**Background**

After knee surgery the joint has to be moved early, while the patient's own muscles rest. Hospital wards, physiotherapy practices and firms that hire out equipment need a continuous passive motion machine. It lies on the bed and slowly bends and straightens one leg at the knee and hip. They order it from a medical catalogue. We expect to build 2,500 a year.

**Goals**

- Move the knee from 10° beyond straight to 120° of bend, with the hip bending along.
- At top speed, cover that travel one way in no more than 50 s.
- Carry a leg of 20 kg.
- Take either leg without rebuilding.
- Fit thighs of 350 to 440 mm and lower legs of 430 to 510 mm from knee to sole. Ward staff set both without tools.
- Let the patient stop the motion at any moment from a hand control. A broken or unplugged control lead must stop it too.
- Hold the leg where it is if the power fails.
- Never push the knee more than 20° beyond straight, even if the control fails.

**Constraints**

- Mass: 11 kg.
- Room on the mattress: 1.2 m long and 420 mm wide, without the hand control.
- Supply: 230 V and 65 W, through the hospital's detachable cords with an IEC 60320 C13 connector.
- Electrical safety to IEC 60601-1.
- Duty: 6 hours a day, 250 days a year, for five years.
- Surroundings: bedding, lint and daily wiping with disinfectant. Straps that touch the patient come off without tools for washing.

The designer's answer:

**What a 20 kg leg asks**

The leg weighs 196 N and rests mostly on a calf support. The hardest moment is near −10°, where the frame lies almost flat and a horizontal push has little leverage. In the layout below, the calf support there rises about 2 mm for each millimetre of drive travel. The leg alone therefore asks about 400 N. The moving frames bring that to about 480 N, an estimate still to be tested.

**One motor for knee and hip**

A gearmotor at the knee would be direct. At −10° the carriage moves about 58 mm per radian of knee, so the hinge would need 480 N × 0.058 m = 28 N m. That is 35 times what a 36 mm gearmotor gives, and its weight would ride on the leg.

I put the motor in the base instead. A carriage on a central rail pushes a U-shaped yoke fixed to the calf frame. Two struts, pivoted at the hip end, carry that frame near the knee. The full range takes 596 mm of carriage travel at the longest thigh.

The strut pivots lie 19.5 mm above the mattress, but the patient's hip lies about 100 mm above it. A thigh support fixed to the struts would aim too low. So a separate thigh frame hangs from the knee hinges, and an aluminium crescent on each side, 139 mm between its pivots, ties it to the strut. This four-bar aims the thigh frame near the real hip. At the longest setting the thigh tilts from level to about 75° over the stroke, so the hip bends along. Everything that carries the leg is symmetrical, so either leg fits.

**Screw drive in a short nose**

A toothed belt along the rail would need 480 N × 11.5 mm = 5.5 N m at a 24-tooth pulley, and a brake against power failure. A Tr12×3 screw avoids both. The gearmotor gives 0.8 N m at 300 rpm. With 95% for the belt and 42% for the screw, thrust is 0.8 × 2π / 0.003 × 0.95 × 0.42 = 668 N. A screw under 50% efficient holds its load, so there is no brake.

The push acts 52 mm above the guide ribs and tilts the slide. Its ends, 62 mm apart, each take 480 × 52 / 62 = 400 N. At a friction of 0.15 that adds 120 N, so the nut needs about 600 N of its 668 N.

At the motor bridge's current limit the thrust reaches 835 N. A double-row angular contact bearing with a static rating of 2.6 kN takes it.

In line with the screw, the 104 mm motor would find 36 mm between the drive plate and the frame tube. I lay it back beside the rail and join it to the screw by a 1:1 belt.

**Rail, slide and slot**

The rail is one aluminium extrusion, 64 mm wide and 721 mm long. Two ribs inside it guide a 66 mm acetal slide. The rubber buffers leave the slide 649 mm of travel. Over all thigh settings it uses 625 mm.

A 4 mm lug of duplex stainless rises through a 14 mm slot, which two EPDM lips close against lint.

**Telescopes for different legs**

The struts and calf tubes are 20 × 1.5 mm stainless tube with 16 mm tubes sliding inside, and they stand up to disinfectant. Hand knobs lock them against engraved scales. A strut's knob holds by friction alone, against half the push: 240 N near −10° and 330 N at peak thrust. Its grip at a hand's torque isn't shown yet, and must be worked out and tested. At full length 32 mm of each strut slider and 57 mm of each calf slider stay inside, where glued aluminium pads stop them.

The struts stop at a 460 mm thigh. At 490 mm and full bend, the control's holder would clear the rail by only 2.5 mm, or an estimated 0.9 mm with the foot raised fully. With a lower leg over 540 mm, a pointed or turned foot could meet the rail.

**A knee stop that moves with the leg**

The carriage's end positions shift with thigh length, so a stop on the rail would protect only one setting. I put the stop inside the knee hinges. Two dogs on each calf half run in grooves of the thigh half, which allow −12° to 126°.

A stalled drive and a 20 kg leg put an estimated 64 N m on the hinges. Over four dogs at 19.5 mm radius that is 820 N each, or about 30 MPa on the flanks.

**Leg supports and foot**

ABS shells hang in webbing straps between the tubes, and toothed clamps set their height. The straps' end rolls push out, so the straps pull free for washing. The foot strap closes with hook and loop tape. The foot unit tilts, turns 30° each way and slides 45 mm.

**Stop key, sensor and wiring**

STOP is a break contact on its own core. Pressing it, breaking the core or pulling the plug clears a latch, and a relay cuts the motor's 24 V. A potentiometer in the left hinge reads the knee, and the motor's encoder checks it. A difference of 3° is meant to stop the drive.

The sensor lead hangs as a coil to the hip end, then runs in a groove under the rail. The hand control has a coiled lead and a wire stand. The board's 24 V plug has a different pitch from the others, and those differ in pin count, so none fits the wrong header.

**Processes at 2,500 a year**

This volume pays for moulds and extrusion dies, but not for stamping tools for the metal parts.

- Covers, shells and control case are moulded ABS, with even walls and draft.
- Hinges, collars and junctions are PA6-GF30. Side cores form their tube sockets, and a loose core pin the junction's slanted one.
- Frames are straight and bent tube with laser-cut plate, welded, and riveted to the moulded joints. The base is welded steel, powder coated.
- Bearings, gearmotor, screw, medical power supply, knobs and inlet are bought.

**Assembly and service**

The base is welded and coated first. Screw, slide, rail and motor go together on the bench and drop in as one unit. The rail is screwed to the hip end plate first. Slots under the drive plate then take up 3 mm either way. Boards and wiring follow, then the covers. The leg frame is pinned on next, and the supports, straps and foot unit go on last. Six screws from below release both covers for service.

**Check against the brief**

- Knee −10° to 120°: met on the geometry at the longest thigh, where the foot unit clears the rail by 4.9 mm or more with the toes from 25° up to 45° down. Steeper tilts and shorter settings are to be tested.
- Hip bends along: met.
- One way in 50 s: 596 / 15 = 40 s at rated speed; to be tested under load.
- 20 kg leg: about 600 N needed of 668 N; to be tested. The lug sees roughly 200 MPa at peak thrust, close to the yield of 304 stainless. As it holds up the leg, it is cut from duplex stainless 1.4462, which yields at 450 MPa or more.
- Either leg: met.
- Leg lengths without tools: met in range, but the strut knobs' grip is still to be shown. The settings cover thighs of 310 to 460 mm and lower legs of 388 to 570 mm.
- Stop key and broken lead: planned as above but not shown, as the board's circuit isn't in the model. It must be drawn so that a welded relay contact or a short between the lead's cores can't defeat the key, then tested.
- Power failure: the screw should hold; to be tested with worn, greased threads.
- 20° beyond straight: missed. The stop acts at 12° and the sockets give about 5° more at stall, so about 17°, which is to be tested. But the hinge then sees an estimated 96 MPa of its 110 MPa. That is too little for a last safeguard: the hinge halves must be cast aluminium, with their walls and pivot bearings worked out anew.
- Mass 11 kg: missed, at an estimated 12.1 kg. The base must be welded in aluminium, with the arms and forks of the hip pivots: its tube, end plate and pans drop from about 3.5 to 1.2 kg at the same sizes, but the stiffness of it all and its strength at the welds have to be worked out.
- Length on the mattress: met. The base is 971 mm, and 1,057 mm with the foot raised and pointed straight out. At full bend and a 350 mm thigh, the thigh frame leans about 250 mm past the hip end, but above the patient.
- Width: met, at 373 mm over knobs and strap ends.
- Supply: the inlet is a C14, which takes the C13 cord. The motor's rated draw is 24 V × 2 A = 48 W, but at the bridge's limit of 2.45 A it is 59 W. That leaves 6 W for the board and the supply's own loss, which is probably too little, as such supplies usually lose about a tenth. The new motor and driver must draw less at their limit; mains draw to be tested.
- IEC 60601-1: to be tested.
- Duty: missed, because of the motor. Five years make about 340,000 cycles at 79.5 s each. The knee sensor is rated for 2 million. Brushes this small usually last 1,000 to 3,000 hours, not 7,500, so the brushed motor must become a brushless one with a new driver. The two must keep the torque, speed and thrust limit, and their plugs must fit no other header. The motor's life and the wear of nut and slide are to be tested.
- Lint and disinfectant: the lips close the rail's slot, but the hinges and pivots have no seals; to be tested.
- Washable straps: met.

Some weak spots remain. The motor bridge may shut itself down under sustained full load, and so may the new driver, which needs a heat run. Nothing senses the length settings, yet the carriage's place at a given knee angle shifts with the thigh's. The 3° check can't work without that setting, so the struts need a sensor, or the control a reference run after each change. The thigh frame's hip point wanders by several centimetres, most at the shortest thigh; either the thigh strap must be shown to take this up, or the crescent's pivots must move. Lower legs under 388 mm need the foot unit turned round.

The model that follows doesn't have three changes yet: the aluminium base, the cast hinge halves, and the brushless motor with its driver. All three must be in it before release, and the board's circuit and the check's need for the thigh setting must be settled by then too.

design.py (build123d, millimetres) builds the pieces and their assembly, and ends with product, the parts list, where each made piece names the folder of its shop programs. Its other words: bodies: what moves as one, the first standing still; joins: how the copies of a body hold; joints: a tree, each at 0 in the pose drawn; stops: copies that meet at the end of a range; loops: pins that close a linkage; couples: gears, screws, belts and cables; cables: drawn only; order: each copy with the way it comes from, and how far; show: about six seconds of the product at work; beside: lies by the product; bends: pressed aside as the other moves; carries: the load of its use; yearly: how many are made in a year; spec: the ratings, loads, sizes and flows of such a product; drives: what moves each axis; tools: tool points with their payload; unit: two parts of one bought reducer or screw. Part 1 of 4:

FILE: design.py
"""K1 knee and hip passive motion machine. x runs from the nose to the hip, -y is the patient's left."""
import math
from collections import namedtuple

from build123d import *


# ---- Linkage. Pairs are (x, z); each link's x runs along its tube toward the hip.
SIDE = 145  # side tubes from the centre plane
HIP_PIVOT = (140, 19.5)
STRUT_ANGLE = 23.3
STRUT_SPAN, STRUT_DROP = 404, 40  # strut top to hip pivot; the tube lies STRUT_DROP under the one and over the other
STRUT_TOP = (-106, -25)  # in the calf frame, from the knee
YOKE_ROOT, YOKE_ANGLE, YOKE_REACH = -254, 34, 272  # the yoke leaves the calf tube here and ends at the carriage pivot
CARRIAGE_Z = 76
CRESCENT_SPAN, CRESCENT_ON_STRUT, CRESCENT_ON_THIGH = 139, 176, 188
CALF_LENGTH, ANKLE_TILT = 507, 42
KNEE_RANGE, KNEE_STOP = (-10, 120), -12  # the controller's range, and the stop in the knee hinges
THRUST, PEAK_THRUST = 530, 660  # newtons at the carriage

# ---- Base
FRAME_D, FRAME_WALL, FRAME_Y, FRAME_Z, NOSE_X = 30, 1.5, 144, HIP_PIVOT[1], -657
END_T, PAN_T, PAN_BEND, MAT_T = 6, 1.5, 1.5, 3
DECK, RIM = FRAME_Z - FRAME_D / 2, FRAME_Z + FRAME_D / 2 + 0.2  # under the frame tube, and over its coat
NOSE_WALL_X, HIP_WALL_X, WALL_TOP = -508.5, -59.5, 50
NOSE_MAT_END, HIP_MAT_X, MAT_HOLE = NOSE_WALL_X - 6, (HIP_WALL_X + 5, -PAN_T - 2), 10
HORN_D, HORN_WALL, HORN_Y, HORN_BEND, HORN_R, HORN_ROOT = 22, 1.5, 105, 27, 45, 8
FORK_W, FORK_BACK, FORK_SLOT, FORK_THROAT, FORK_SPIGOT, HORN_VENT = 27, 23, 11.3, 12, 6, 4
SLEEVE_D, SLEEVE_BORE, SLEEVE_L, SLEEVE_PANEL = 20, 17, 31, 2  # the mains switch's flat seat, welded through the tube's tip
COVER_WALL, COVER_TOP, COVER_LIP, NOSE_COVER_X, HIP_COVER_X = 2.5, 55, 7, -505, -63
SLOT_W, SLOT_ENDS, SKIRT_T = 34, (-694, -14), 2  # the slide meets its buffers 3 or more before the lug would meet a slot's end
PARTITION_X, PARTITION_Y = (-705, -512), 42  # a wall of the nose cover between the rail and the mains side
DRAIN_D, DRAINS = 6, [(x, s * 36.5) for x in (-530, -720) for s in (-1, 1)]  # beside the rail
NOSE_POSTS = [(x, s * y) for x, y in ((-528, 118), (-722, 98)) for s in (-1, 1)]
HIP_POSTS = [(-34, -80), (-34, 80)]
POST_H, POST_INSERT, EAR_INSERT = 35, (5.6, 8), (8, 9.5)  # hole and length of the M4 and M6 heat-set inserts
INLET_AT, SOCKET_AT, BLANK_AT, BUSH_AT = (70, 28), (-70, 30), (-108, 29), (115, 30)  # (y, z) in the walls
INLET_CUT, SOCKET_D, BLANK_D, GROMMET_D, SWITCH_D = (32, 27.5), 12, 12, 9, 15
SUPPLY_AT = (-620, 80)
POWER_SUPPLY_OPEN_L = 76.2  # board length
POWER_SUPPLY_OPEN_W = 50.8  # board width
POWER_SUPPLY_OPEN_H = 25  # height above the board's underside
POWER_SUPPLY_OPEN_PX = 69.9  # between screw holes along the board
POWER_SUPPLY_OPEN_PY = 44.5  # between screw holes across
POWER_SUPPLY_OPEN_HOLE = 3.2  # screw hole
BOARD_AT, BOARD_SIZE, BOARD_PITCH = (-572, -76), (80, 68), (71, 59)
BOARD_T, STANDOFF_H = 1.6, 8
BOARD_PLUGS = {"J1": (-34, 14, 270), "J2": (-34, 1, 90), "J3": (34, 4, 90), "J4": (-20, 28, 0), "J5": (-34, -14, 90)}  # supply, motor, pendant, sensor, encoder: x, y, turn
VH_PITCH, VH_HOLE, VH_H = 3.96, 1.7, 16.5  # J1 is a JST VH: pitch, pin holes and mated height
EARTH_AT, BOND_AT, CLIP_AT = (-562, 118), (-722, 66), (-757, 56)  # studs for the earth wire, the rail's bonding wire and the switch wires' clip

# ---- Rail and drive
RAIL_W, RAIL_TOP, RAIL_WALL, RAIL_R, RAIL_GAP, RAIL_START = 64, 48, 2.5, 18, 14, -733
SCREW_Z, PORT_Y, RIB_Y, RIB_H = 24, 28, 22, 8
LEDGE_Y, LEDGE_Z, PILOT_Y, PILOT_Z, PILOT_D, PILOT_L = 24.5, 11.5, 27.5, 8.5, 3, 12  # spring pins in the rail's lower corners locate what closes its ends
HARNESS_Y, HARNESS_Z, HARNESS_GROOVE, HARNESS_EXITS, EXIT_W = -21, DECK + 2.2, 3.4, (-31, -621), 12  # the sensor's harness lies under the rail
LIP_ENDS, LIP_TOP = (SLOT_ENDS[0] + 5, SLOT_ENDS[1] - 5), 56.5
KEEPER_T, PLATE_T, MOTOR_SINK, BELT_CENTRES = 2, 15, 4, 52.5
PLATE_STEP, PLATE_THIN = -35, 10  # left of this step the drive plate is thinner, for the motor's pulley
PLATE_X = RAIL_START - KEEPER_T  # the drive plate's face toward the rail
PLATE_Y, PLATE_TOP, PLATE_FEET = (-74, 34), 44.5, (-19, 19)
FOOT_FLOAT = 3  # slots in the nose pan let the drive plate's feet stand so far either way along the rail
MOTOR_D, MOTOR_BOSS, MOTOR_PCD, BEARING_D, BEARING_W, JOURNAL = 36, 22, 28, 22, 11, 8
BELT_SET = 0.5  # the motor shifts so far in its seat, to set the belt's tension
MOTOR_PILOT, MOTOR_SEAT, MOTOR_HOLE, SPINDLE_HOLE, FOOT_THREAD = MOTOR_BOSS + BELT_SET, MOTOR_D + BELT_SET, 3 + BELT_SET, 17, 9
SPINDLE_D, LEAD, NUT_W, NUT_L, SPINDLE_FLOAT = 12, 3, 17, 18, 2
SHOULDER_D, SHOULDER_L = 10.4, 12  # the thread is rolled up to here, so the bar keeps a whole shoulder for the bearing
SLIDE_L, SLIDE_W, SLIDE_Z, SLIDE_PLAY, END_BLOCK_L = 66, 56, (13, 43), 0.2, 6  # the stroke leaves 24 of the slide's travel free
SLIDE_NECK, SLIDE_STEP = 40, 34  # above the step it is as wide as the lug's dowels are long
SLIDE_X = -29  # from the carriage pivot: the lug leans toward the hip
LUG_T, LUG_R, LUG_FOOT, LUG_SEAT, LUG_PINS = 4, 8.5, 50, 34.5, [(-20, 38.5), (20, 38.5)]
LUG_BACK, LUG_SWEEP, LUG_HEEL = 47, 18, 10  # the foot's top passes under the nose cover's skirt; two radii lead it into the stem
BUFFER_D, BUFFER_BORE, BUFFER_T = 25, SPINDLE_HOLE, 3
PULLEY_TEETH, BELT_PITCH, BELT_W, PULLEY_HUB, PULLEY_L = 24, 3, 9, 7.5, 20.2  # HTD 3M

# ---- Leg frame
TUBE_D, INNER_D, YOKE_D, BOW_D, TUBE_WALL = 20, 16, 18, 12, 1.5
PIN_D, BUSH_D, CLEVIS_W, CLEVIS_GAP = 8, 10, 16.2, 6.2
KEY_AF, KEY_DEPTH = 5.05, 2.5  # a 5 mm key holds each pivot pin while its screw is turned
ELBOW_X, STRUT_END, STRUT_KNOB, STRUT_FORK_L = 56, 244, 227, 32
HOOK_START, HOOK_R, HOOK_BEND, EYE_NECK, EYE_T = 212, 28, 75, 15, 9  # at the longest thigh, two diameters of the hook stay in the tube
GLIDER_L = 12  # the head of the plug in a sliding tube's tail
PAD_L, PAD_W, PAD_TOP, PAD_PLAY = 20, 10, TUBE_D / 2 - 0.1, 0.2  # the knob presses a pad on the sliding strut
PAD_X = HOOK_START + PAD_L / 2
STOP_PLAY = 0.1  # between a glued stop pad and the sliding tube; a strut's lies opposite the knob's pad, which lifts when the knob is loose
COLLAR_D, COLLAR_X, COLLAR_BOSS, COLLAR_FLAT = 27, (211, 248), 18.5, 10.4
THIGH_TICKS = [251 + 21 * k for k in range(6)]  # the thigh length's scale, from the strut's top
CALF_TICKS = [25 + 20 * k for k in range(9)]  # from the ankle
TICK_W, TICK_DEPTH = 1, 0.3
DRUM_D, CALF_DRUM, THIGH_DRUM, DRUM_WALL, DRUM_FLOOR, DRUM_HUB, CAP_T, SHIM_T = 55, 25, 14, 3, 3.6, 5, 5, 0.3
SOCKET_OD, SOCKET_FLOOR, SOCKET_END, SOCKET_RIVET, RIVET_HOLE, KNEE_D = 27, 30.5, 54, 38, 4.1, 10
TUBE_START = SOCKET_FLOOR + 1  # a tube ends short of its socket's floor, so that it can't lever on its rivet
RELIEF_X, RELIEF_R, RELIEF_ANGLE = 27.6, 3, 4  # a rounded relief in each socket's root, underneath, where the knee's stop pulls on it
CAP_D, CAP_SCREWS, SENSOR_SCREWS, SENSOR_SEAT, PILOT_DEPTH = DRUM_D - 0.6, 17.5, 16, 22.4, 9
NOTCH_X, NOTCH_Z = 10, 18  # where the sensor lead leaves the left hinge
# The knee's stop: two dogs on each calf half run in roofed grooves of the thigh half, and meet the webs between them
DOG_R, DOG_H, DOG_CORE, DOG_PLAY, GROOVE_ROOF, HUB_WELL = (15, 24), 3.4, 4, 0.4, 6.6, 24
DOG_SPAN, WEB_SPAN = 28, 14  # degrees
DOG_ANGLES = [(DOG_SPAN + WEB_SPAN) / 2 - KNEE_STOP + a for a in (0, 180)]
THIGH_END, CALF_END = 221, -299
JUNCTION_D, JUNCTION_X, BRANCH_D, BRANCH_SEAT, BRANCH_END, BRANCH_RIVET = 28, (13, -60), 26, 33, 62, 51  # from the yoke's root
RIVET_SEAT = (YOKE_D + SOCKET_OD - TUBE_D) / 2  # a flat, so that one length of rivet serves yoke and knee
EAR_AT, EAR_D, EAR_W = (-53.5, 18.5), 14, 24
YOKE_DEPTH, YOKE_R = 252, 80
BOW_X, BOW_R, BOW_SLOPE, BOW_FLAT, BOW_WALL = 207, 145, 55, 12, 2.5
CRESCENT_T, CRESCENT_ENDS, CRESCENT_ARCS, BOSS_D, BOSS_SEAT = 4, (11, 15), (110, 82), 14, 14
WASHER_D, WASHER_T = 15, 3.2
SLIDER_TAIL, SLIDER_NOSE = 277, 11  # the sliding calf tube, from the ankle
CALF_RANGE = (-170, 12)
STOP_X = CALF_LENGTH + CALF_RANGE[1] - SLIDER_TAIL + PAD_L / 2  # two pads under the Y junction stop the slider with 57 of it in the tube

# ---- Shells and straps
CLAMP_L, CHEEK_GAP, SADDLE_R, SADDLE_TOP, SADDLE_ROUND, SADDLE_SKIRT = 40.4, 30.6, 13, 16.2, 8, 6
CLAMP_BAR, CLAMP_PIVOT, CLAMP_PIN_D, CLAMP_PIN_L, LID_PIN_L = (-18, 19), (-9.5, 22.8), 3, 40, 45
GUARD_GAP, GUARD_T = 2.4, 2.2  # an ear outside one cheek guards the lid's pivot
LID_W, LID_T, LID_REACH, LID_BORE = 30.2, 3.2, 33.5, (3.25, 3.5)
LID_RANGE = (-13, 164)  # from where it sits on a slack strap; with no strap, its cam would meet the saddle
# Two M4 studs, welded on the tube, and their nuts in a well under the strap fix each clamp; the tube's bore stays clear
SADDLE_STUDS, STUD_L, STUD_FLANGE, STUD_HOLE, NUT_SEAT, NUT_WELL = 9, 6, (5.5, 0.8), 4.3, 12.8, 11.2
SADDLE_POCKETS = [(-8.9, 13.2), (8.9, 11)]  # middle and top of two pockets that keep the saddle's wall even
STRAP_W, STRAP_T, LOOP_SEAM, LOOP_BEND = 30, 1.2, 14, 2
ROLL_D, ROLL_BORE, ROLL_L, ROLL_FLANGE = 10, 6, 34, 11.4
CAM_TEETH = [(7, 6.05), (28, 6.8)]  # degrees before dead centre, and radius
CALF_STRAPS, THIGH_STRAP = (-98, -213), 158
SHELL_T, SHELL_ROLL, SHELL_LIP, SHELL_RIB = 3, 5, 7, 3.5
# A shell's origin is the trough's lowest point between its straps, at `floor` in its link. The straps cross its flanges at `slot`.
Shell = namedtuple("Shell", "radius deep half ends scallop floor tilt straps slot")
CALF_SHELL = Shell(118, 42.5, 106, (-98, 92), 22, -62, 0, CALF_STRAPS, (89, 98))
THIGH_SHELL = Shell(74, 56, 99, (83, -65), 33, -75, 7, (THIGH_STRAP,), (83, 93))

# ---- Foot unit. x from the sole toward the knee, z toward the toes, origin on the ankle's axis.
ANKLE_D, BLOCK_W, ANKLE_BORE, ANKLE_DOWEL, DOWEL_SINK = 36, 28, 6.2, 11, 8.5
FRICTION_D, FRICTION_BORE, FRICTION_T = 34, 7, 1
BLOCK_SOCKET = (INNER_D + 0.1, ANKLE_D / 2 + SLIDER_NOSE + 0.5)
STIRRUP_T, STIRRUP_W, STIRRUP_Y, STIRRUP_BACK, STIRRUP_R = 4, 46, 106, 80, 20
DISC_W = SIDE - BLOCK_W / 2 - FRICTION_T - STIRRUP_Y
FOOT_PIVOT, FOOT_ARM, FOOT_TURN, FOOT_RISE, TAB_R = -27, 32, 30, 45, 10
GUIDE_T, GUIDE_W, GUIDE_END, GUIDE_SINK = 10, 30, 29, 0.3  # the guide turns on the bow, and the sole plate slides on it
FOOT_KEY, KEY_L, KEY_W, KEY_NECK, KEY_PLAY, KEY_HEAD = FOOT_PIVOT + FOOT_ARM, 26, 10, 8, 0.5, (18, 5)
SOLE_X = STIRRUP_T + GUIDE_T - STIRRUP_BACK
SOLE_T, SOLE_HALF, TOE, HEEL, SOLE_END = 3, 52, 194, -76, -60
INSTEP_Y, INSTEP_W, INSTEP_T, INSTEP_H = 54, 42, 2, 100  # the foot strap
TAPE_W, TAPE_T, TAPE_FROM, TAILS_END = 25, 1, 10, (30, 48)  # its hook and loop tapes; over the sole, its short and its long end both lie on the right
BAR_X, BAR_W, BAR_L, FOOT_WAIST = 51, 4, 46, 44  # its bars on the sole plate, and the shell's notches over them
FOOT_DEPTH, FOOT_WALL, FOOT_RIM, CUP_FROM, CUP_H, CUP_FLARE = 12, 3, 3, 27, 75, 3
CUP_HOLE, CUP_HOLE_AT = 3, (8, 6)  # in both sides of the heel cup
FOOT_SCREWS, HOLDER_SCREWS = [(-22, -45), (22, -45), (0, 165)], [(0, 70), (0, 116)]
HOLDER_W, HOLDER_D, HOLDER_T, HOLDER_R, HOLDER_CORNER = 75, 35, 2, 3, 8
HOLDER_Z, HOLDER_GAP = (56, 130), (56, 62)  # at its heel end and at its mouth

# ---- Pendant. x across, y up its length, z out of its face.
PENDANT_L, HEAD_W, GRIP_W, SHOULDER, FRONT_H, BACK_H, CASE_WALL = 196, 88, 69, (100, 122), 12, 18, 2.4
WINDOW, WINDOW_Y = (57, 33), 154
END_PANEL_W, END_PANEL_Z, END_PANEL_DEPTH = 60, (-10, 4), 1
KEYS = [*[(x, 127, 11.5, 8) for x in (-22.5, -7.5, 7.5, 22.5)], (0, 112, 20, 11),
        *[(x, y, 20, 11) for y in (86, 66) for x in (-12.5, 12.5)]]  # four soft keys, menu, plus, start, minus, stop
CASE_SCREWS = [(s * x, y) for x, y in ((24, 30), (33, 182)) for s in (-1, 1)]
PANEL_Z, PENDANT_BOARD_Z, WELL_FLOOR, FOIL_T = 11, 1, 2, 0.1
RELIEFS, RELIEF_W, RELIEF_DEPTH = [(127, 62), (112, 26), (86, 49), (66, 49)], 18, 0.6  # y and length of a hollow under the foil round each row of keys
PLUNGER_GAP = 0.2
SWITCH_HEIGHTS = [1.5] * (len(KEYS) - 1) + [2.5]  # the stop key's switch is a break contact, and taller
CORD_D, CORD_GAP, CORD_CLAMP_T, CORD_SCREWS = 4, 3.3, 2, [(-7, 13), (7, 13)]  # a bar squeezes the lead on a saddle
STAND_AT, STAND_TURN, STAND_LEAN, STAND_D, STAND_R, STAND_W, STAND_RISE = (-346, -514), 43, 21, 3, 4.5, 29, 28

# ---- Holes for standard parts
M3_CLEAR, M4_CLEAR, M5_CLEAR, M5_SUNK_HEAD = 3.4, 4.5, 5.5, 11.2
TAPPER_HOLE, DOWEL_D, DOWEL_PRESS, LEAD_IN = 3.2, 4, 3.97, 0.5

ON_BASE = (Align.CENTER, Align.CENTER, Align.MIN)
CUT = Mode.SUBTRACT
SIDES = (-1, 1)
FAR = 150  # past any small piece


def sin(a):
    return math.sin(math.radians(a))


def cos(a):
    return math.cos(math.radians(a))


def tan(a):
    return math.tan(math.radians(a))


def bearing_of(p, q):
    return math.degrees(math.atan2(q[1] - p[1], q[0] - p[0]))


def carried(origin, angle, p):
    """The point p of a link whose origin and angle are given."""
    return origin[0] + p[0] * cos(angle) - p[1] * sin(angle), origin[1] + p[0] * sin(angle) + p[1] * cos(angle)


def meet(p, r, q, s, side=1):
    """The point that lies r from p and s from q, left (1) or right (-1) of the line from p to q."""
    d = math.dist(p, q)
    u = (r * r - s * s + d * d) / (2 * d)
    return carried(p, bearing_of(p, q), (u, side * math.sqrt(r * r - u * u)))


def linkage(strut_angle):
    """Pivots and link angles of the slider-crank and of the thigh's four-bar."""
    top = carried(HIP_PIVOT, -strut_angle, (-STRUT_SPAN, 2 * STRUT_DROP))
    foot = carried((YOKE_ROOT, 0), YOKE_ANGLE, (-YOKE_REACH, 0))
    carriage = (top[0] - math.sqrt(math.dist(foot, STRUT_TOP) ** 2 - (top[1] - CARRIAGE_Z) ** 2), CARRIAGE_Z)
    calf = bearing_of(carriage, top) - bearing_of(foot, STRUT_TOP)
    knee = carried(top, calf, (-STRUT_TOP[0], -STRUT_TOP[1]))
    low = carried(top, -strut_angle, (CRESCENT_ON_STRUT, -STRUT_DROP))
    high = meet(knee, CRESCENT_ON_THIGH, low, CRESCENT_SPAN)
    return dict(top=top, carriage=carriage, knee=knee, low=low, high=high, calf=calf, thigh=bearing_of(knee, high))


def carriage_at(knee_angle):
    """Where the carriage stands when the knee is bent so far."""
    low, high = 0, 80
    for _ in range(30):
        pose = linkage(middle := (low + high) / 2)
        low, high = (middle, high) if pose["calf"] - pose["thigh"] < knee_angle else (low, middle)
    return pose["carriage"][0]


POSE = linkage(STRUT_ANGLE)
STROKE = [round(carriage_at(a) - POSE["carriage"][0]) for a in KNEE_RANGE]


def rod(d, start, end, d_end=None):
    """A cylinder, or a cone, between two points."""
    way = Vector(end) - Vector(start)
    plane = Plane(Vector(start), z_dir=way)
    return Solid.make_cone(d / 2, d_end / 2, way.length, plane) if d_end else Solid.make_cylinder(d / 2, way.length, plane)


def lead_in(d, mouth, inward):
    """The chamfer at a hole's mouth."""
    return rod(d + 2 * LEAD_IN, mouth, Vector(mouth) + Vector(inward) * LEAD_IN, d)


def seat_lead_ins(places, thickness):
    """The chamfers on both faces of the bush seats in a plate that lies about z = 0."""
    return [lead_in(BUSH_D, (*at, s * thickness / 2), (0, 0, -s)) for at in places for s in SIDES]


def slab(x, y, z):
    """A box between two values on each axis."""
    return Solid.make_box(*(abs(b - a) for a, b in (x, y, z)), Plane((min(x), min(y), min(z))))


def outline(points, plane=Plane.XY):
    """A sketch through corners (u, v), rounded where a corner is (u, v, radius)."""
    with BuildSketch() as sketch:
        Polygon(*[p[:2] for p in points], align=None)
        for u, v, radius in (p for p in points if len(p) > 2):
            fillet(sketch.vertices().sort_by_distance((u, v, 0))[0], radius)
    face = sketch.face()
    return plane * (face if face.normal_at().Z > 0 else -face)


def both_sides(half):
    """The corners of a symmetric outline from those of its right half."""
    return [*half, *[(-p[0], *p[1:]) for p in half[::-1] if p[0]]]


def turned(profile):
    """A piece turned about z from its half section (r, z)."""
    with BuildPart() as piece:
        revolve(outline(profile, Plane.XZ), Axis.Z)
    return piece.part


def ring(bore, outside, high):
    with BuildPart() as piece:
        Cylinder(outside / 2, high, align=ON_BASE)
        Cylinder(bore / 2, high, align=ON_BASE, mode=CUT)
    return piece.part


def centre_line(steps):
    """The line of a bent tube or wire that starts at the origin along x and bends toward y."""
    at, heading, toward, edges = Vector(), Vector(1, 0, 0), Vector(0, 1, 0), []
    for word, size, *radius in steps:
        if word == "FEED":
            edges.append(Edge.make_line(at, at := at + heading * size))
        elif word == "TURN":
            toward = toward * cos(size) + heading.cross(toward) * sin(size)
        else:
            middle, end = (at + (heading * sin(a) + toward * (1 - cos(a))) * radius[0] for a in (size / 2, size))
            edges.append(Edge.make_three_point_arc(at, middle, end))
            at, heading, toward = end, heading * cos(size) + toward * sin(size), toward * cos(size) - heading * sin(size)
    return Wire(edges)


def bent(steps, d, wall=0):
    with BuildPart() as piece:
        with BuildSketch(Plane.YZ) as section:
            Circle(d / 2)
            if wall:
                Circle(d / 2 - wall, mode=CUT)
        sweep(section.sketch, centre_line(steps))
    return piece.part


def wraps(rollers):
    """A band led round rollers (u, v, radius), anticlockwise where the radius is positive; the first and last are its ends.
    Gives each straight run as (start, end, direction)."""
    runs = []
    for p, q in zip(rollers, rollers[1:]):
        way = bearing_of(p, q) - math.degrees(math.asin((q[2] - p[2]) / math.dist(p[:2], q[:2])))
        runs.append((carried(p, way, (0, -p[2])), carried(q, way, (0, -q[2])), way))
    return runs


def band(rollers, thickness, plane=Plane.YZ):
    """The section of a band of that thickness round the rollers."""
    runs, edges = wraps(rollers), []
    for off in (thickness / 2, -thickness / 2):
        ends = [(carried(a, way, (0, off)), carried(b, way, (0, off))) for a, b, way in runs]
        edges += [Edge.make_line(a, b) for a, b in ends]
        for k, (u, v, r) in enumerate(rollers[1:-1]):
            swept = math.copysign((runs[k + 1][2] - runs[k][2]) * math.copysign(1, r) % 360, r)
            edges.append(Edge.make_three_point_arc(ends[k][1], carried((u, v), runs[k][2] + swept / 2, (0, off - r)), ends[k + 1][0]))
    for p, way in ((runs[0][0], runs[0][2]), (runs[-1][1], runs[-1][2])):
        edges.append(Edge.make_line(carried(p, way, (0, thickness / 2)), carried(p, way, (0, -thickness / 2))))
    return plane * Face(Wire.combine(edges)[0])


def corners(centre, pitch):
    return [(centre[0] + i * pitch[0] / 2, centre[1] + j * pitch[1] / 2) for i in SIDES for j in SIDES]


STANDOFFS = corners(SUPPLY_AT, (POWER_SUPPLY_OPEN_PX, POWER_SUPPLY_OPEN_PY)) + corners(BOARD_AT, BOARD_PITCH)
FOOT_PLACES = [(PLATE_X - PLATE_T / 2, y) for y in PLATE_FEET]

# ================================================================ Base
FRAME_LEG = -END_T - NOSE_X
FRAME_STEPS = [("FEED", FRAME_LEG), ("BEND", 180, FRAME_Y), ("FEED", FRAME_LEG)]
HORN_SLANT = (SIDE - HORN_Y - 2 * HORN_R * (1 - cos(HORN_BEND))) / sin(HORN_BEND)
HORN_STEPS = [("FEED", HORN_ROOT), ("BEND", HORN_BEND, HORN_R), ("FEED", HORN_SLANT), ("TURN", 180), ("BEND", HORN_BEND, HORN_R),
              ("FEED", HIP_PIVOT[0] - FORK_BACK - HORN_ROOT - 2 * HORN_R * sin(HORN_BEND) - HORN_SLANT * cos(HORN_BEND))]
HORN_VENT_X = HIP_PIVOT[0] - FORK_BACK - FORK_SPIGOT - 1
FRAME_TIP = FRAME_LEG + FRAME_Y
SLEEVE_HOLE = (SLEEVE_D + 0.1, (FRAME_TIP + FRAME_D / 2, FRAME_Y, 0), (FRAME_TIP - FRAME_D / 2 - 6, FRAME_Y, 0))  # d, start, end


def make_frame_tube():
    with BuildPart() as tube:
        add(bent(FRAME_STEPS, FRAME_D, FRAME_WALL))
        add(rod(*SLEEVE_HOLE), mode=CUT)
    return tube.part


SLEEVE = [(SWITCH_D / 2, 0), (SLEEVE_D / 2 - 0.5, 0), (SLEEVE_D / 2, -0.5), (SLEEVE_D / 2, 0.5 - SLEEVE_L), (SLEEVE_D / 2 - 0.5, -SLEEVE_L),
          (SLEEVE_BORE / 2, -SLEEVE_L), (SLEEVE_BORE / 2, -SLEEVE_PANEL), (SWITCH_D / 2, -SLEEVE_PANEL)]


def make_switch_sleeve():
    """Its face is the switch's panel. It is open behind, so the switch goes in with its wires on."""
    return turned(SLEEVE)


def make_end_plate():
    with BuildPart() as plate:
        with BuildSketch():
            SlotCenterToCenter(2 * FRAME_Y, FRAME_D)
            with Locations([(s * PORT_Y, SCREW_Z - FRAME_Z) for s in SIDES]):
                Circle(M5_CLEAR / 2, mode=CUT)
        extrude(amount=END_T)
    return plate.part


def make_horn():
    """A hole on its inner side vents it for the welds."""
    with BuildPart() as horn:
        add(bent(HORN_STEPS, HORN_D, HORN_WALL))
        add(rod(HORN_VENT, (HORN_VENT_X, SIDE - HORN_Y, 0), (HORN_VENT_X, 0, 0)), mode=CUT)
    return horn.part


FORK_SEAT = FORK_W / 2 - WASHER_T


def fork_counterbore(side):
    return rod(WASHER_D + 0.6, (0, 0, side * FORK_SEAT), (0, 0, side * FAR))


def make_hip_fork():
    """z is the pivot's axis; both cheeks are counterbored, so one piece serves both sides. Its neck blends into the horn."""
    root, r = 2 - FORK_THROAT, HORN_D / 2
    with BuildPart() as fork:
        extrude(outline([(root, -r), (r, -r, 7), (r, r, 10), (root, r)]), FORK_W / 2, both=True)
        fillet([e for e in fork.edges().filter_by(Axis.Z, reverse=True) if e.center().X > root + 1], 2)
        with BuildSketch(Plane.YZ.offset(root)):
            RectangleRounded(HORN_D, FORK_W, 2)
        with BuildSketch(Plane.YZ.offset(-FORK_BACK)):
            RectangleRounded(HORN_D, HORN_D, r - 0.5)
        loft()
        add(rod(HORN_D - 2 * HORN_WALL - 0.4, (-FORK_BACK, 0, 0), (-FORK_BACK - FORK_SPIGOT, 0, 0)))
        add(slab((-FORK_THROAT, HORN_D), (-HORN_D, HORN_D), (-FORK_SLOT / 2, FORK_SLOT / 2)), mode=CUT)
        Cylinder(PIN_D / 2, FORK_W, mode=CUT)
        add([fork_counterbore(s) for s in SIDES], mode=CUT)
        add([rod(PIN_D + 1, (0, 0, s * FORK_SEAT), (0, 0, s * (FORK_SEAT - 0.5)), PIN_D) for s in SIDES], mode=CUT)
    return fork.part


WALL_FOOT = DECK + PAN_BEND  # where a pan's wall leaves its bend
WALL_Y = (RAIL_W / 2 + 0.5, FRAME_Y - 10)


def wall_sketch(holes, cut_out=None):
    """Both upright walls of a pan as (y, z): they stand between the rail, the frame tubes and the cover."""
    half = [(WALL_Y[0], WALL_FOOT), (WALL_Y[1], WALL_FOOT), (WALL_Y[1], RIM + 5), (WALL_Y[1] - 11, WALL_TOP - 3), (90, WALL_TOP), (WALL_Y[0], WALL_TOP)]
    with BuildSketch() as walls:
        add([outline([(s * y, z) for y, z in half]) for s in SIDES])
        with Locations([(s * FRAME_Y, FRAME_Z) for s in SIDES]):
            Circle(FRAME_D / 2 + 0.4, mode=CUT)
        for at, d in holes:
            with Locations(at):
                Circle(d / 2, mode=CUT)
        if cut_out:
            with Locations(INLET_AT):
                Rectangle(*cut_out, mode=CUT)  # IEC 60320 C14 inlet with fuse drawer
    return walls.sketch


def nose_plan(radius, end):
    with BuildSketch() as plan:
        with BuildLine():
            Polyline((NOSE_X, radius), (end, radius), (end, -radius), (NOSE_X, -radius))
            ThreePointArc((NOSE_X, -radius), (NOSE_X - radius, 0), (NOSE_X, radius))
        make_face()
    return plan.sketch


def pierced(sketch, *holes):
    """The sketch with round holes: each entry is (d, places)."""
    with BuildSketch() as sheet:
        add(sketch)
        for d, places in holes:
            with Locations(places):
                Circle(d / 2, mode=CUT)
    return sheet.sketch


def foot_slots(width):
    """The drive is fixed lengthwise at the hip end only; these take up what the rail and the welded frame differ by."""
    with BuildSketch() as slots:
        with Locations(FOOT_PLACES):
            SlotCenterToCenter(2 * FOOT_FLOAT, width)
    return slots.sketch


def nose_pan_sheet():
    """Floor, walls, x of the walls' outer face and the way that face looks."""
    floor = pierced(nose_plan(FRAME_Y + 2, NOSE_WALL_X - PAN_T - PAN_BEND), (M4_CLEAR, NOSE_POSTS), (4.2, STANDOFFS),
                    (4, [EARTH_AT, BOND_AT, CLIP_AT]), (DRAIN_D, DRAINS)) - foot_slots(M4_CLEAR)
    return floor, wall_sketch([(SOCKET_AT, SOCKET_D + 0.2), (BLANK_AT, BLANK_D)], INLET_CUT), NOSE_WALL_X, 1


def hip_plan(half_width, start, end):
    return outline([(start, -half_width), (end, -half_width), (end, half_width), (start, half_width)])


def hip_pan_sheet():
    """The floor runs on under the end plate, and is welded to it."""
    floor = pierced(hip_plan(FRAME_Y + 2, HIP_WALL_X + PAN_T + PAN_BEND, -PAN_T), (M4_CLEAR, HIP_POSTS))
    return floor, wall_sketch([((s * BUSH_AT[0], BUSH_AT[1]), BLANK_D) for s in SIDES]), HIP_WALL_X, -1


def pan(floor, walls, face, way):
    root = face - way * (PAN_T + PAN_BEND)
    with BuildPart() as piece:
        extrude(Plane.XY.offset(MAT_T) * floor, PAN_T, dir=(0, 0, 1))
        extrude(Plane.YZ.offset(face) * walls, PAN_T, dir=(-way, 0, 0))
        for s in SIDES:
            edge = outline([(s * y, z) for y, z in ((WALL_Y[0], MAT_T), (WALL_Y[1], MAT_T), (WALL_Y[1], DECK), (WALL_Y[0], DECK))], Plane.YZ.offset(root))
            revolve(edge, Axis((root, 0, WALL_FOOT), (0, -way, 0)), 90)
    return piece.part


def make_nose_pan():
    return pan(*nose_pan_sheet())


def make_hip_pan():
    return pan(*hip_pan_sheet())


def make_nose_mat():
    with BuildPart() as mat:
        extrude(pierced(nose_plan(FRAME_Y, NOSE_MAT_END), (MAT_HOLE, NOSE_POSTS + DRAINS)), MAT_T, dir=(0, 0, 1))
        extrude(foot_slots(MAT_HOLE), MAT_T, mode=CUT)
    return mat.part


def make_hip_mat():
    with BuildPart() as mat:
        extrude(pierced(hip_plan(FRAME_Y, *HIP_MAT_X), (MAT_HOLE, HIP_POSTS)), MAT_T, dir=(0, 0, 1))
    return mat.part


def hood_section(inset):
    """Half the covers' cross-section (y, z), that far under their skin."""
    skin = outline(both_sides([(FRAME_Y + 9.5, RIM - 15), (FRAME_Y - 9, 50.5, 24), (70, COVER_TOP, 400)]))
    skin = offset(skin, -inset, mode=Mode.PRIVATE).face() if inset else skin
    return (skin & outline([(0, RIM), (200, RIM), (200, 99), (0, 99)])).face()


def hood(inset, start, end):
    half = Plane.YZ.offset(start) * hood_section(inset)
    body = Solid.extrude(half, (end - start, 0, 0))
    return body.fuse(body.mirror(Plane.XZ)).clean()


def nose_body(inset, end):
    dome = Solid.revolve(Plane.YZ.offset(NOSE_X) * hood_section(inset), 180, Axis((NOSE_X, 0, 0), (0, 0, 1)))
    return hood(inset, NOSE_X, end).fuse(dome).clean()


def side_view(points):
    """A prism across the whole machine from an outline (x, z)."""
    return Solid.extrude(outline(points, Plane.XZ.offset(-200)), (0, -400, 0))


def nose_room():
    """What the nose cover holds, and the arch under its lip."""
    end = NOSE_COVER_X - COVER_WALL
    return (nose_body(COVER_WALL, end) & side_view([(-900, 0), (end + 0.4, 0), (end - 0.8, 60), (-900, 60)])).fuse(hood(COVER_LIP, end - 5, end + 60))


def hip_room():
    start = HIP_COVER_X + COVER_WALL
    inside = side_view([(start - 0.4, 0), (11.3, 0), (-11.6, 57, 6), (start + 0.8, 57)])
    return (hood(COVER_WALL, start - 1, 0) & inside).fuse(hood(COVER_LIP, start - 60, start + 5))


def slot_plan(ends, grown, z):
    start, end, half = ends[0] - grown, ends[1] + grown, SLOT_W / 2 + grown
    return outline([(x, y, 6 + grown) for x, y in ((start, -half), (end, -half), (end, half), (start, half))], Plane.XY.offset(z))


def cover(skin, room, posts, slot, walls=()):
    """A skirt round the slot reaches down to the rail; the lips' feet seal against it."""
    (hole, deep), foot = POST_INSERT, DECK + POST_H
    with BuildPart() as piece:
        add(skin)
        add(room, mode=CUT)
        for x, y in posts:  # bosses for M4 inserts
            add(rod(11.4, (x, y, foot), (x, y, COVER_TOP), 12) & skin)
            add([rod(hole, (x, y, foot), (x, y, foot + deep + 1), hole - 0.18), rod(hole - 0.2, (x, y, foot), (x, y, COVER_TOP), hole - 0.6) & room], mode=CUT)
        add(extrude(slot_plan(slot, SKIRT_T, RAIL_TOP + 0.2), COVER_LIP - 2, taper=-2, mode=Mode.PRIVATE) & skin)
        for wall in walls:
            add(wall)
        extrude(slot_plan(slot, 0, COVER_TOP - COVER_LIP - 1), COVER_LIP + 2, taper=-2, mode=CUT)
    return piece.part


def make_nose_cover():
    skin = nose_body(0, NOSE_COVER_X + 1) & side_view([(-900, 0), (NOSE_COVER_X + 0.6, 0), (NOSE_COVER_X - 0.4, 55.5, 2.5), (-900, 55.5)])
    edge = outline([(x, PARTITION_Y + s * 0.7) for x, s in ((PARTITION_X[0], -1), (PARTITION_X[1], -1), (PARTITION_X[1], 1), (PARTITION_X[0], 1))], Plane.XY.offset(DECK + 1))
    partition = Solid.extrude_taper(edge, (0, 0, COVER_TOP - DECK - 3), -0.55)
    return cover(skin, nose_room(), NOSE_POSTS, (SLOT_ENDS[0], NOSE_COVER_X + 20), [partition])


def make_hip_cover():
    skin = hood(0, HIP_COVER_X - 1, 1) & side_view([(HIP_COVER_X - 0.6, 0), (14, 0), (-8.3, 55.5, 8), (HIP_COVER_X + 0.4, 55.5, 2.5)])
    return cover(skin, hip_room(), HIP_POSTS, (HIP_COVER_X - 20, SLOT_ENDS[1]))


# ================================================================ Rail and drive
def rail_section():
    """Two ribs guide the slide; their ports take the M5 screws at both ends. The harness snaps into a groove underneath."""
    half, inside, under, floor = RAIL_W / 2, RAIL_W / 2 - RAIL_WALL, RAIL_TOP - RAIL_WALL, DECK + RAIL_WALL
    low, high, ridge = SCREW_Z - RIB_H / 2, SCREW_Z + RIB_H / 2, HARNESS_Y + HARNESS_GROOVE
    right = [(half, DECK, 2), (half, RAIL_TOP, RAIL_R), (RAIL_GAP / 2, RAIL_TOP, 0.5), (RAIL_GAP / 2, under, 0.5), (inside, under, RAIL_R - RAIL_WALL),
             (inside, high, 1), (RIB_Y, high, 0.5), (RIB_Y, low, 0.5), (inside, low, 1), (inside, LEDGE_Z, 1), (LEDGE_Y, LEDGE_Z, 1), (LEDGE_Y, floor, 1)]
    with BuildSketch() as section:
        add(pierced(outline(both_sides(right)), (4.2, [(s * PORT_Y, SCREW_Z) for s in SIDES])))
        add(outline([(-PILOT_Y, floor), (ridge, floor), (ridge, LEDGE_Z, 3), (-PILOT_Y, LEDGE_Z)]))
        with Locations((HARNESS_Y, HARNESS_Z)):
            Circle(HARNESS_GROOVE / 2, mode=CUT)
            Rectangle(HARNESS_GROOVE - 0.8, HARNESS_GROOVE, align=(Align.CENTER, Align.MAX), mode=CUT)
    return section.sketch


RAIL_L, PORT_THREAD, PILOT_HOLE, EXIT_TOP = -END_T - END_BLOCK_L - RAIL_START, 16, 8, HARNESS_Z + 2


def harness_exit(x):
    """A notch from the harness's groove to the rail's flank, under each cover."""
    with BuildSketch() as notch:
        with Locations((x - RAIL_START, HARNESS_Y + 2)):
            RectangleRounded(EXIT_W, 22, 3.2, align=(Align.CENTER, Align.MAX))
    return notch.sketch


def make_rail():
    with BuildPart() as rail:
        extrude(Plane.YZ * rail_section(), RAIL_L, dir=(1, 0, 0))
        for d, deep, y, z in ((5, PORT_THREAD, PORT_Y, SCREW_Z), (PILOT_D, PILOT_HOLE, PILOT_Y, PILOT_Z)):
            add([rod(d, (x, s * y, z), (x + deep, s * y, z)) for s in SIDES for x in (0, RAIL_L - deep)], mode=CUT)
        for x in HARNESS_EXITS:
            extrude(harness_exit(x), EXIT_TOP, mode=CUT)
    return rail.part


def lip_section():
    """A channel that grips the rail's edge, a foot that seals against the covers' skirts, and a blade that meets the other lip's."""
    edge, under, foot = RAIL_GAP / 2, RAIL_TOP - RAIL_WALL, SLOT_W / 2 + 0.2
    return outline([(13, under), (13, under - 1.5), (edge - 1.5, under - 1.5, 1), (edge - 1.5, RAIL_TOP + 1.5), (9, RAIL_TOP + 1.5), (9, RAIL_TOP + 2.1), (2.4, RAIL_TOP + 4.8, 6),
                    (0, LIP_TOP), (1.5, LIP_TOP), (3.9, RAIL_TOP + 6, 6), (foot, RAIL_TOP + 1.4), (foot, RAIL_TOP - 0.15), (RAIL_W / 2 - RAIL_R, RAIL_TOP),
                    (edge, RAIL_TOP), (edge, under)])


def make_slot_lip():
    with BuildPart() as lip:
        extrude(Plane.YZ * lip_section(), (LIP_ENDS[1] - LIP_ENDS[0]) / 2, both=True)
    return lip.part


MOTOR_SCREWS = corners((-BELT_CENTRES, 0), (MOTOR_PCD * cos(45),) * 2)
PORTS, PILOTS = [(s * PORT_Y, 0) for s in SIDES], [(s * PILOT_Y, PILOT_Z - SCREW_Z) for s in SIDES]

def make_drive_plate():
    """x is the machine's y; the origin lies on the spindle's axis, in the face toward the rail."""
    with BuildPart() as plate:
        add(slab(PLATE_Y, (DECK - SCREW_Z, PLATE_TOP - SCREW_Z), (-PLATE_T, 0)))
        add(slab((PLATE_Y[0], PLATE_STEP), (-FAR, FAR), (-PLATE_T, -PLATE_THIN)), mode=CUT)
        Hole(SPINDLE_HOLE / 2)
        Hole(BEARING_D / 2, BEARING_W)  # 30/8 double-row angular contact bearing
        add(lead_in(BEARING_D, (0, 0, 0), (0, 0, -1)), mode=CUT)
        with Locations((-BELT_CENTRES, 0)):
            Hole(MOTOR_PILOT / 2)
            Hole(MOTOR_SEAT / 2, MOTOR_SINK)
        with Locations(MOTOR_SCREWS):
            Hole(MOTOR_HOLE / 2)
        with Locations(PORTS):
            Hole(M5_CLEAR / 2)
        with Locations(PILOTS):
            Hole(PILOT_D / 2)
        add([rod(4, (y, DECK - SCREW_Z, -PLATE_T / 2), (y, DECK - SCREW_Z + FOOT_THREAD, -PLATE_T / 2)) for y in PLATE_FEET], mode=CUT)
    return plate.part


def make_bearing_keeper():
    with BuildPart() as keeper:
        with BuildSketch():
            RectangleRounded(66, 2 * (SCREW_Z - DECK), 4)
            Circle(SPINDLE_HOLE / 2, mode=CUT)
            with Locations(PORTS):
                Circle(M5_CLEAR / 2, mode=CUT)
            with Locations(PILOTS):
                Circle(M3_CLEAR / 2, mode=CUT)
        extrude(amount=KEEPER_T)
    return keeper.part


GROOVE_W, GROOVE_Y = RIB_H + 2 * SLIDE_PLAY, RIB_Y - SLIDE_PLAY
SLIDE_BORE, LUG_SLOT, NUT_CORNER, DOWEL_TIGHT = SPINDLE_D + 1, LUG_T + 0.1, 3.2, DOWEL_D - 0.1
NUT_POCKET = (NUT_L + 0.2, NUT_W + 0.4, SCREW_Z + NUT_W / 2 + 0.2)


def groove_section():
    """A guide groove from the side, about its middle; its ends flare, which leads the rib and the grease in."""
    flank = [(SLIDE_L / 2 - 2, GROOVE_W / 2), (SLIDE_L / 2 + 8, GROOVE_W / 2 + 5 * LEAD_IN)]
    return outline(both_sides([*[(x, -z) for x, z in flank], *flank[::-1]]))


def make_slide():
    """Rides on the rail's two ribs, 6 on each; the nut lies in a pocket underneath."""
    with BuildPart() as slide:
        add(slab((-SLIDE_L / 2, SLIDE_L / 2), (-SLIDE_W / 2, SLIDE_W / 2), SLIDE_Z))
        for s in SIDES:
            add(slab((-SLIDE_L, SLIDE_L), (s * SLIDE_NECK / 2, s * SLIDE_W), (SLIDE_STEP, RAIL_TOP)), mode=CUT)
            extrude(Plane((0, s * GROOVE_Y, SCREW_Z), x_dir=(1, 0, 0), z_dir=(0, s, 0)) * groove_section(), RIB_H, mode=CUT)
            add([lead_in(DOWEL_TIGHT, (x, s * SLIDE_NECK / 2, z), (0, -s, 0)) for x, z in LUG_PINS], mode=CUT)
        add(rod(SLIDE_BORE, (-SLIDE_L, 0, SCREW_Z), (SLIDE_L, 0, SCREW_Z)), mode=CUT)
        with BuildSketch():
            RectangleRounded(*NUT_POCKET[:2], NUT_CORNER)
        extrude(amount=NUT_POCKET[2], mode=CUT)
        with BuildSketch(Plane.XY.offset(LUG_SEAT)):
            SlotCenterToCenter(LUG_FOOT, LUG_SLOT)
        extrude(amount=SLIDE_Z[1], mode=CUT)
        add([rod(DOWEL_TIGHT, (x, -SLIDE_W, z), (x, SLIDE_W, z)) for x, z in LUG_PINS], mode=CUT)
    return slide.part


END_BLOCK_W, END_BLOCK_H = 68, 35
END_BLOCK_MIDDLE = DECK + END_BLOCK_H / 2 - SCREW_Z


def make_end_block():
    """Closes the rail and carries the spindle's tail bush; the origin lies on the spindle's axis, in the face toward the rail."""
    with BuildPart() as block:
        with BuildSketch():
            with Locations((0, END_BLOCK_MIDDLE)):
                Rectangle(END_BLOCK_W, END_BLOCK_H)
            for d, places in ((BUSH_D, [(0, 0)]), (M5_CLEAR, PORTS), (PILOT_D, PILOTS)):
                with Locations(places):
                    Circle(d / 2, mode=CUT)
        extrude(amount=END_BLOCK_L)
        add(lead_in(BUSH_D, (0, 0, 0), (0, 0, 1)), mode=CUT)
    return block.part


LUG_EYE = (-SLIDE_X, CARRIAGE_Z)


def make_carriage_lug():
    """The origin lies under the slide's middle. The stem is 15 wide where it passes the covers' slot."""
    foot, eye, deck = LUG_FOOT / 2, -SLIDE_X, SLIDE_Z[1]
    shape = outline([(-foot, LUG_SEAT), (foot, LUG_SEAT), (foot, deck + 2, LUG_HEEL), (eye + LUG_R, 69, 6),
                     (eye + LUG_R, CARRIAGE_Z + LUG_R, LUG_R - 0.5), (eye - LUG_R, CARRIAGE_Z + LUG_R, LUG_R - 0.5), (eye - 12, LUG_BACK, LUG_SWEEP), (-foot, LUG_BACK, 1)])
    with BuildPart() as lug:
        extrude(pierced(shape, (BUSH_D, [LUG_EYE]), (DOWEL_D, LUG_PINS)), LUG_T / 2, both=True)
        add(seat_lead_ins([LUG_EYE], LUG_T), mode=CUT)
    return lug.part


def make_buffer():
    return ring(BUFFER_BORE, BUFFER_D, BUFFER_T)


def make_motor_board():
    *inlet, turn = BOARD_PLUGS["J1"]
    with BuildPart() as piece:
        with BuildSketch():
            RectangleRounded(*BOARD_SIZE, 3)
            with GridLocations(*BOARD_PITCH, 2, 2):
                Circle(1.6, mode=CUT)
            with Locations(*[carried(inlet, turn, (s * VH_PITCH / 2, 0)) for s in SIDES]):
                Circle(VH_HOLE / 2, mode=CUT)
        extrude(amount=BOARD_T)
    return piece.part


# ================================================================ Pivots
def pin_profile(length, head, head_t):
    """A pin that is tapped M5 right through; z = 0 under its head."""
    r = PIN_D / 2 - 0.02
    return [(2.5, -head_t), (head / 2 - 0.5, -head_t), (head / 2, 0.5 - head_t), (head / 2, 0), (r, 0), (r, length - 0.4), (r - 0.4, length), (2.5, length)]


HIP_PIN = pin_profile(2 * FORK_SEAT + 0.1, WASHER_D, WASHER_T)
CLEVIS_PIN = pin_profile(CLEVIS_W + 0.1, 11, 2)
FOOT_PIN_L = STIRRUP_T + 0.3
FOOT_PIN = pin_profile(FOOT_PIN_L, 11, KEY_DEPTH)
WASHER = [(2.75, 0), (WASHER_D / 2, 0), (WASHER_D / 2, WASHER_T - 0.8), (WASHER_D / 2 - 0.8, WASHER_T), (M5_SUNK_HEAD / 2, WASHER_T), (2.75, WASHER_T - 2.85)]
CRESCENT_SEAT, BOSS_END = BOSS_SEAT + 1.2, BOSS_SEAT + 5.9
BOSS_FOOT = 7  # before it is coped to the tube
BOSS = [(2.5, BOSS_FOOT), (BOSS_D / 2, BOSS_FOOT), (BOSS_D / 2, BOSS_SEAT), (PIN_D / 2 - 0.02, BOSS_SEAT), (PIN_D / 2 - 0.02, BOSS_END - 0.4), (PIN_D / 2 - 0.4, BOSS_END), (2.5, BOSS_END)]
# The knee bush is tight in the thigh's half (z < 0) and turns in the calf's; its tight seat is knurled.
# The sensor's flatted shaft slips into its D-shaped bore.
SHAFT_D, SHAFT_FLAT, SHAFT_PLAY = 6, 1.5, 0.02
KNEE_BUSH = [(0, -DRUM_HUB - 2), (7.5, -DRUM_HUB - 2), (7.5, -DRUM_HUB), (KNEE_D / 2 + 0.03, -DRUM_HUB), (KNEE_D / 2 + 0.03, -0.5), (KNEE_D / 2 - 0.02, -0.3),
             (KNEE_D / 2 - 0.02, DRUM_HUB), (4.8, DRUM_HUB), (4.8, DRUM_HUB + 1.1), (KNEE_D / 2 - 0.02, DRUM_HUB + 1.1), (KNEE_D / 2 - 0.02, DRUM_HUB + 1.9),
             (KNEE_D / 2 - 0.32, DRUM_HUB + 2.2), (0, DRUM_HUB + 2.2)]  # groove to DIN 471 10 x 1


def pivot_pin(profile):
    with BuildPart() as pin:
        add(turned(profile))
        with BuildSketch(Plane.XY.offset(profile[0][1])):
            RegularPolygon(KEY_AF / 2, 6, major_radius=False)
        extrude(amount=KEY_DEPTH, mode=CUT)
    return pin.part


def make_hip_pin():
    return pivot_pin(HIP_PIN)


def make_clevis_pin():
    return pivot_pin(CLEVIS_PIN)


def make_foot_pin():
    return pivot_pin(FOOT_PIN)


def make_pivot_washer():
    return turned(WASHER)


def make_crescent_boss():
    """It sits on a tube that runs along x."""
    with BuildPart() as boss:
        add(turned(BOSS))
        add(rod(TUBE_D, (-BOSS_D, 0, 0), (BOSS_D, 0, 0)), mode=CUT)
    return boss.part


def shaft_section(play):
    with BuildSketch() as section:
        Circle(SHAFT_D / 2 + play)
        split(bisect_by=Plane.YZ.offset(SHAFT_FLAT + play), keep=Keep.BOTTOM)
    return section.sketch


def make_knee_bush():
    with BuildPart() as bush:
        add(turned(KNEE_BUSH))
        extrude(shaft_section(SHAFT_PLAY), 2 * DRUM_HUB, both=True, mode=CUT)
    return bush.part


# ================================================================ Struts
ELBOW_ANGLE = math.degrees(math.atan2(STRUT_DROP, ELBOW_X))
NECK_L = math.hypot(ELBOW_X, STRUT_DROP) - STRUT_FORK_L
HOOK_LEG = (STRUT_DROP - HOOK_R * (1 - cos(HOOK_BEND))) / sin(HOOK_BEND)
HOOK_STEPS = [("FEED", STRUT_SPAN - HOOK_LEG * cos(HOOK_BEND) - HOOK_R * sin(HOOK_BEND) - HOOK_START), ("BEND", HOOK_BEND, HOOK_R), ("FEED", HOOK_LEG - EYE_NECK)]


def tube(d, start, end):
    return rod(d, (start, 0, 0), (end, 0, 0)).cut(rod(d - 2 * TUBE_WALL, (start, 0, 0), (end, 0, 0)))


def mitred(length):
    """A strut tube along x, mitred at the origin; its long side is -z."""
    with BuildPart() as piece:
        add(tube(TUBE_D, -TUBE_D, length))
        split(bisect_by=Plane((0, 0, 0), z_dir=(cos(ELBOW_ANGLE / 2), 0, -sin(ELBOW_ANGLE / 2))))
    return piece.part


def pad_window(x):
    """It goes through both side walls, so one tube serves both sides."""
    return slab((x - (PAD_L + PAD_PLAY) / 2, x + (PAD_L + PAD_PLAY) / 2), (-TUBE_D, TUBE_D), (-(PAD_W + PAD_PLAY) / 2, (PAD_W + PAD_PLAY) / 2))


def make_strut_tube():
    """A closed ring of the tube stands beyond the pad's window."""
    with BuildPart() as piece:
        add(mitred(STRUT_END - ELBOW_X))
        add(pad_window(PAD_X - ELBOW_X), mode=CUT)
    return piece.part


def pad_section():
    with BuildSketch() as section:
        Circle(PAD_TOP)
        Circle(INNER_D / 2, mode=CUT)
        Rectangle(PAD_W, TUBE_D, align=(Align.CENTER, Align.MIN), mode=Mode.INTERSECT)
    return section.sketch


def make_clamp_pad():
    """It lies in a window of a telescope's outer tube: loose under a knob, or glued in as the stop that the glider meets at the longest setting."""
    with BuildPart() as pad:
        extrude(Plane.YZ * pad_section(), PAD_L / 2, both=True)
    return pad.part


def make_strut_neck():
    return mitred(NECK_L)


FORK_FLAT, FORK_DEPTH = 16, 14
STRUT_FORK = [(0, -LUG_R), (4.5, -LUG_R), (8, -4), (TUBE_D / 2, FORK_FLAT), (TUBE_D / 2, STRUT_FORK_L), (TUBE_D / 2 - TUBE_WALL - 0.1, STRUT_FORK_L),
              (TUBE_D / 2 - TUBE_WALL - 0.1, STRUT_FORK_L + 5), (TUBE_D / 2 - TUBE_WALL - 0.6, STRUT_FORK_L + 5.5), (0, STRUT_FORK_L + 5.5)]


def make_strut_fork():
    """Turned about z; the pivot's axis is y."""
    with BuildPart() as fork:
        add(turned(STRUT_FORK))
        add([slab((-TUBE_D, TUBE_D), (s * CLEVIS_W / 2, s * TUBE_D), (-TUBE_D, FORK_FLAT)) for s in SIDES], mode=CUT)
        add(slab((-TUBE_D, TUBE_D), (-CLEVIS_GAP / 2, CLEVIS_GAP / 2), (-TUBE_D, FORK_DEPTH)), mode=CUT)
        add(rod(PIN_D, (0, -TUBE_D, 0), (0, TUBE_D, 0)), mode=CUT)
    return fork.part


def make_strut_hook():
    """The sliding lower strut, with the thigh length's scale on its back."""
    with BuildPart() as hook:
        add(bent(HOOK_STEPS, INNER_D, TUBE_WALL))
        add([slab((x - HOOK_START - TICK_W / 2, x - HOOK_START + TICK_W / 2), (-INNER_D, TICK_DEPTH - INNER_D / 2), (-INNER_D, INNER_D)) for x in THIGH_TICKS], mode=CUT)
    return hook.part


EYE = [(0, -8), (4.5, -8), (INNER_D / 2, -4), (INNER_D / 2, EYE_NECK), (INNER_D / 2 - TUBE_WALL - 0.1, EYE_NECK), (INNER_D / 2 - TUBE_WALL - 0.1, EYE_NECK + 3.5),
       (INNER_D / 2 - TUBE_WALL - 0.6, EYE_NECK + 4), (0, EYE_NECK + 4)]
EYE_FLAT = EYE_NECK - 1.5


def make_strut_eye():
    with BuildPart() as eye:
        add(turned(EYE))
        add([slab((-INNER_D, INNER_D), (s * EYE_T / 2, s * INNER_D), (-INNER_D, EYE_FLAT)) for s in SIDES], mode=CUT)
        add(rod(BUSH_D, (0, -INNER_D, 0), (0, INNER_D, 0)), mode=CUT)
        add([lead_in(BUSH_D, (0, s * EYE_T / 2, 0), (0, -s, 0)) for s in SIDES], mode=CUT)
    return eye.part


COLLAR_START, COLLAR_SEAT, COLLAR_END = (x - STRUT_KNOB for x in (COLLAR_X[0], STRUT_END, COLLAR_X[1]))


def collar_bores():
    """The seat of the strut's tube, with a flat on which the insert stands in the mould, and the guide of the sliding tube."""
    flat = Solid.extrude(outline([(COLLAR_START, 0), (5, 0), (5, COLLAR_FLAT), (-5, COLLAR_FLAT), (COLLAR_START, COLLAR_FLAT + 0.2)], Plane.XZ.offset(5)), (0, 10, 0))
    plan = Solid.extrude(outline([(COLLAR_START, -4.7), (5, -4.4), (5, 4.4), (COLLAR_START, 4.7)]), (0, 0, COLLAR_D))
    seat = rod(TUBE_D + 0.7, (COLLAR_START, 0, 0), (COLLAR_SEAT, 0, 0), TUBE_D + 0.1).fuse(flat & plan)
    return seat, rod(INNER_D + 0.25, (COLLAR_SEAT, 0, 0), (COLLAR_END, 0, 0), INNER_D + 0.35)


# Outside of the M6 insert that is moulded in; its flange takes the knob's thrust
COLLAR_INSERT = [(4.25, COLLAR_FLAT), (4.25, 11.8), (5.5, 11.8), (5.5, 13.3), (4.25, 13.3), (4.25, COLLAR_BOSS)]


def collar_insert(bore):
    return turned([(bore / 2, COLLAR_FLAT), *COLLAR_INSERT, (bore / 2, COLLAR_BOSS)])


def make_strut_collar():
    """Guides the sliding tube, and carries the knob whose stud presses the pad; z is the knob's axis."""
    with BuildPart() as collar:
        add(rod(COLLAR_D, (COLLAR_START, 0, 0), (COLLAR_END, 0, 0)))
        chamfer(collar.edges().filter_by(GeomType.CIRCLE), 0.8)
        add(rod(16.4, (0, 0, 0), (0, 0, COLLAR_BOSS), 15.4))
        fillet([e for e in collar.edges(Select.NEW) if e.center().Z < COLLAR_D / 2 + 0.1], 2)
        add([*collar_bores(), collar_insert(0)], mode=CUT)
    return collar.part


def make_crescent():
    """From the thigh's pivot at the origin to the strut's on x."""
    ends = [(0, 0), (CRESCENT_SPAN, 0)]
    (r0, r1), (outer, inner) = CRESCENT_ENDS, CRESCENT_ARCS
    back, belly = meet(ends[0], outer - r0, ends[1], outer - r1, -1), meet(ends[0], inner + r0, ends[1], inner + r1, -1)
    (a, b), (d, c) = ([carried(centre, bearing_of(centre, end), (r, 0)) for end in ends] for centre, r in ((back, outer), (belly, inner)))
    with BuildPart() as link:
        with BuildSketch():
            with BuildLine():
                RadiusArc(a, b, outer)
                ThreePointArc(b, carried(ends[1], -45, (r1, 0)), c)
                RadiusArc(c, d, -inner)
                ThreePointArc(d, carried(ends[0], 225, (r0, 0)), a)
            make_face()
            with Locations(ends):
                Circle(BUSH_D / 2, mode=CUT)
        extrude(amount=CRESCENT_T / 2, both=True)
        add(seat_lead_ins(ends, CRESCENT_T), mode=CUT)
    return link.part


# ================================================================ Knee hinges, calf and thigh frames
HINGE_FACE = SHIM_T / 2
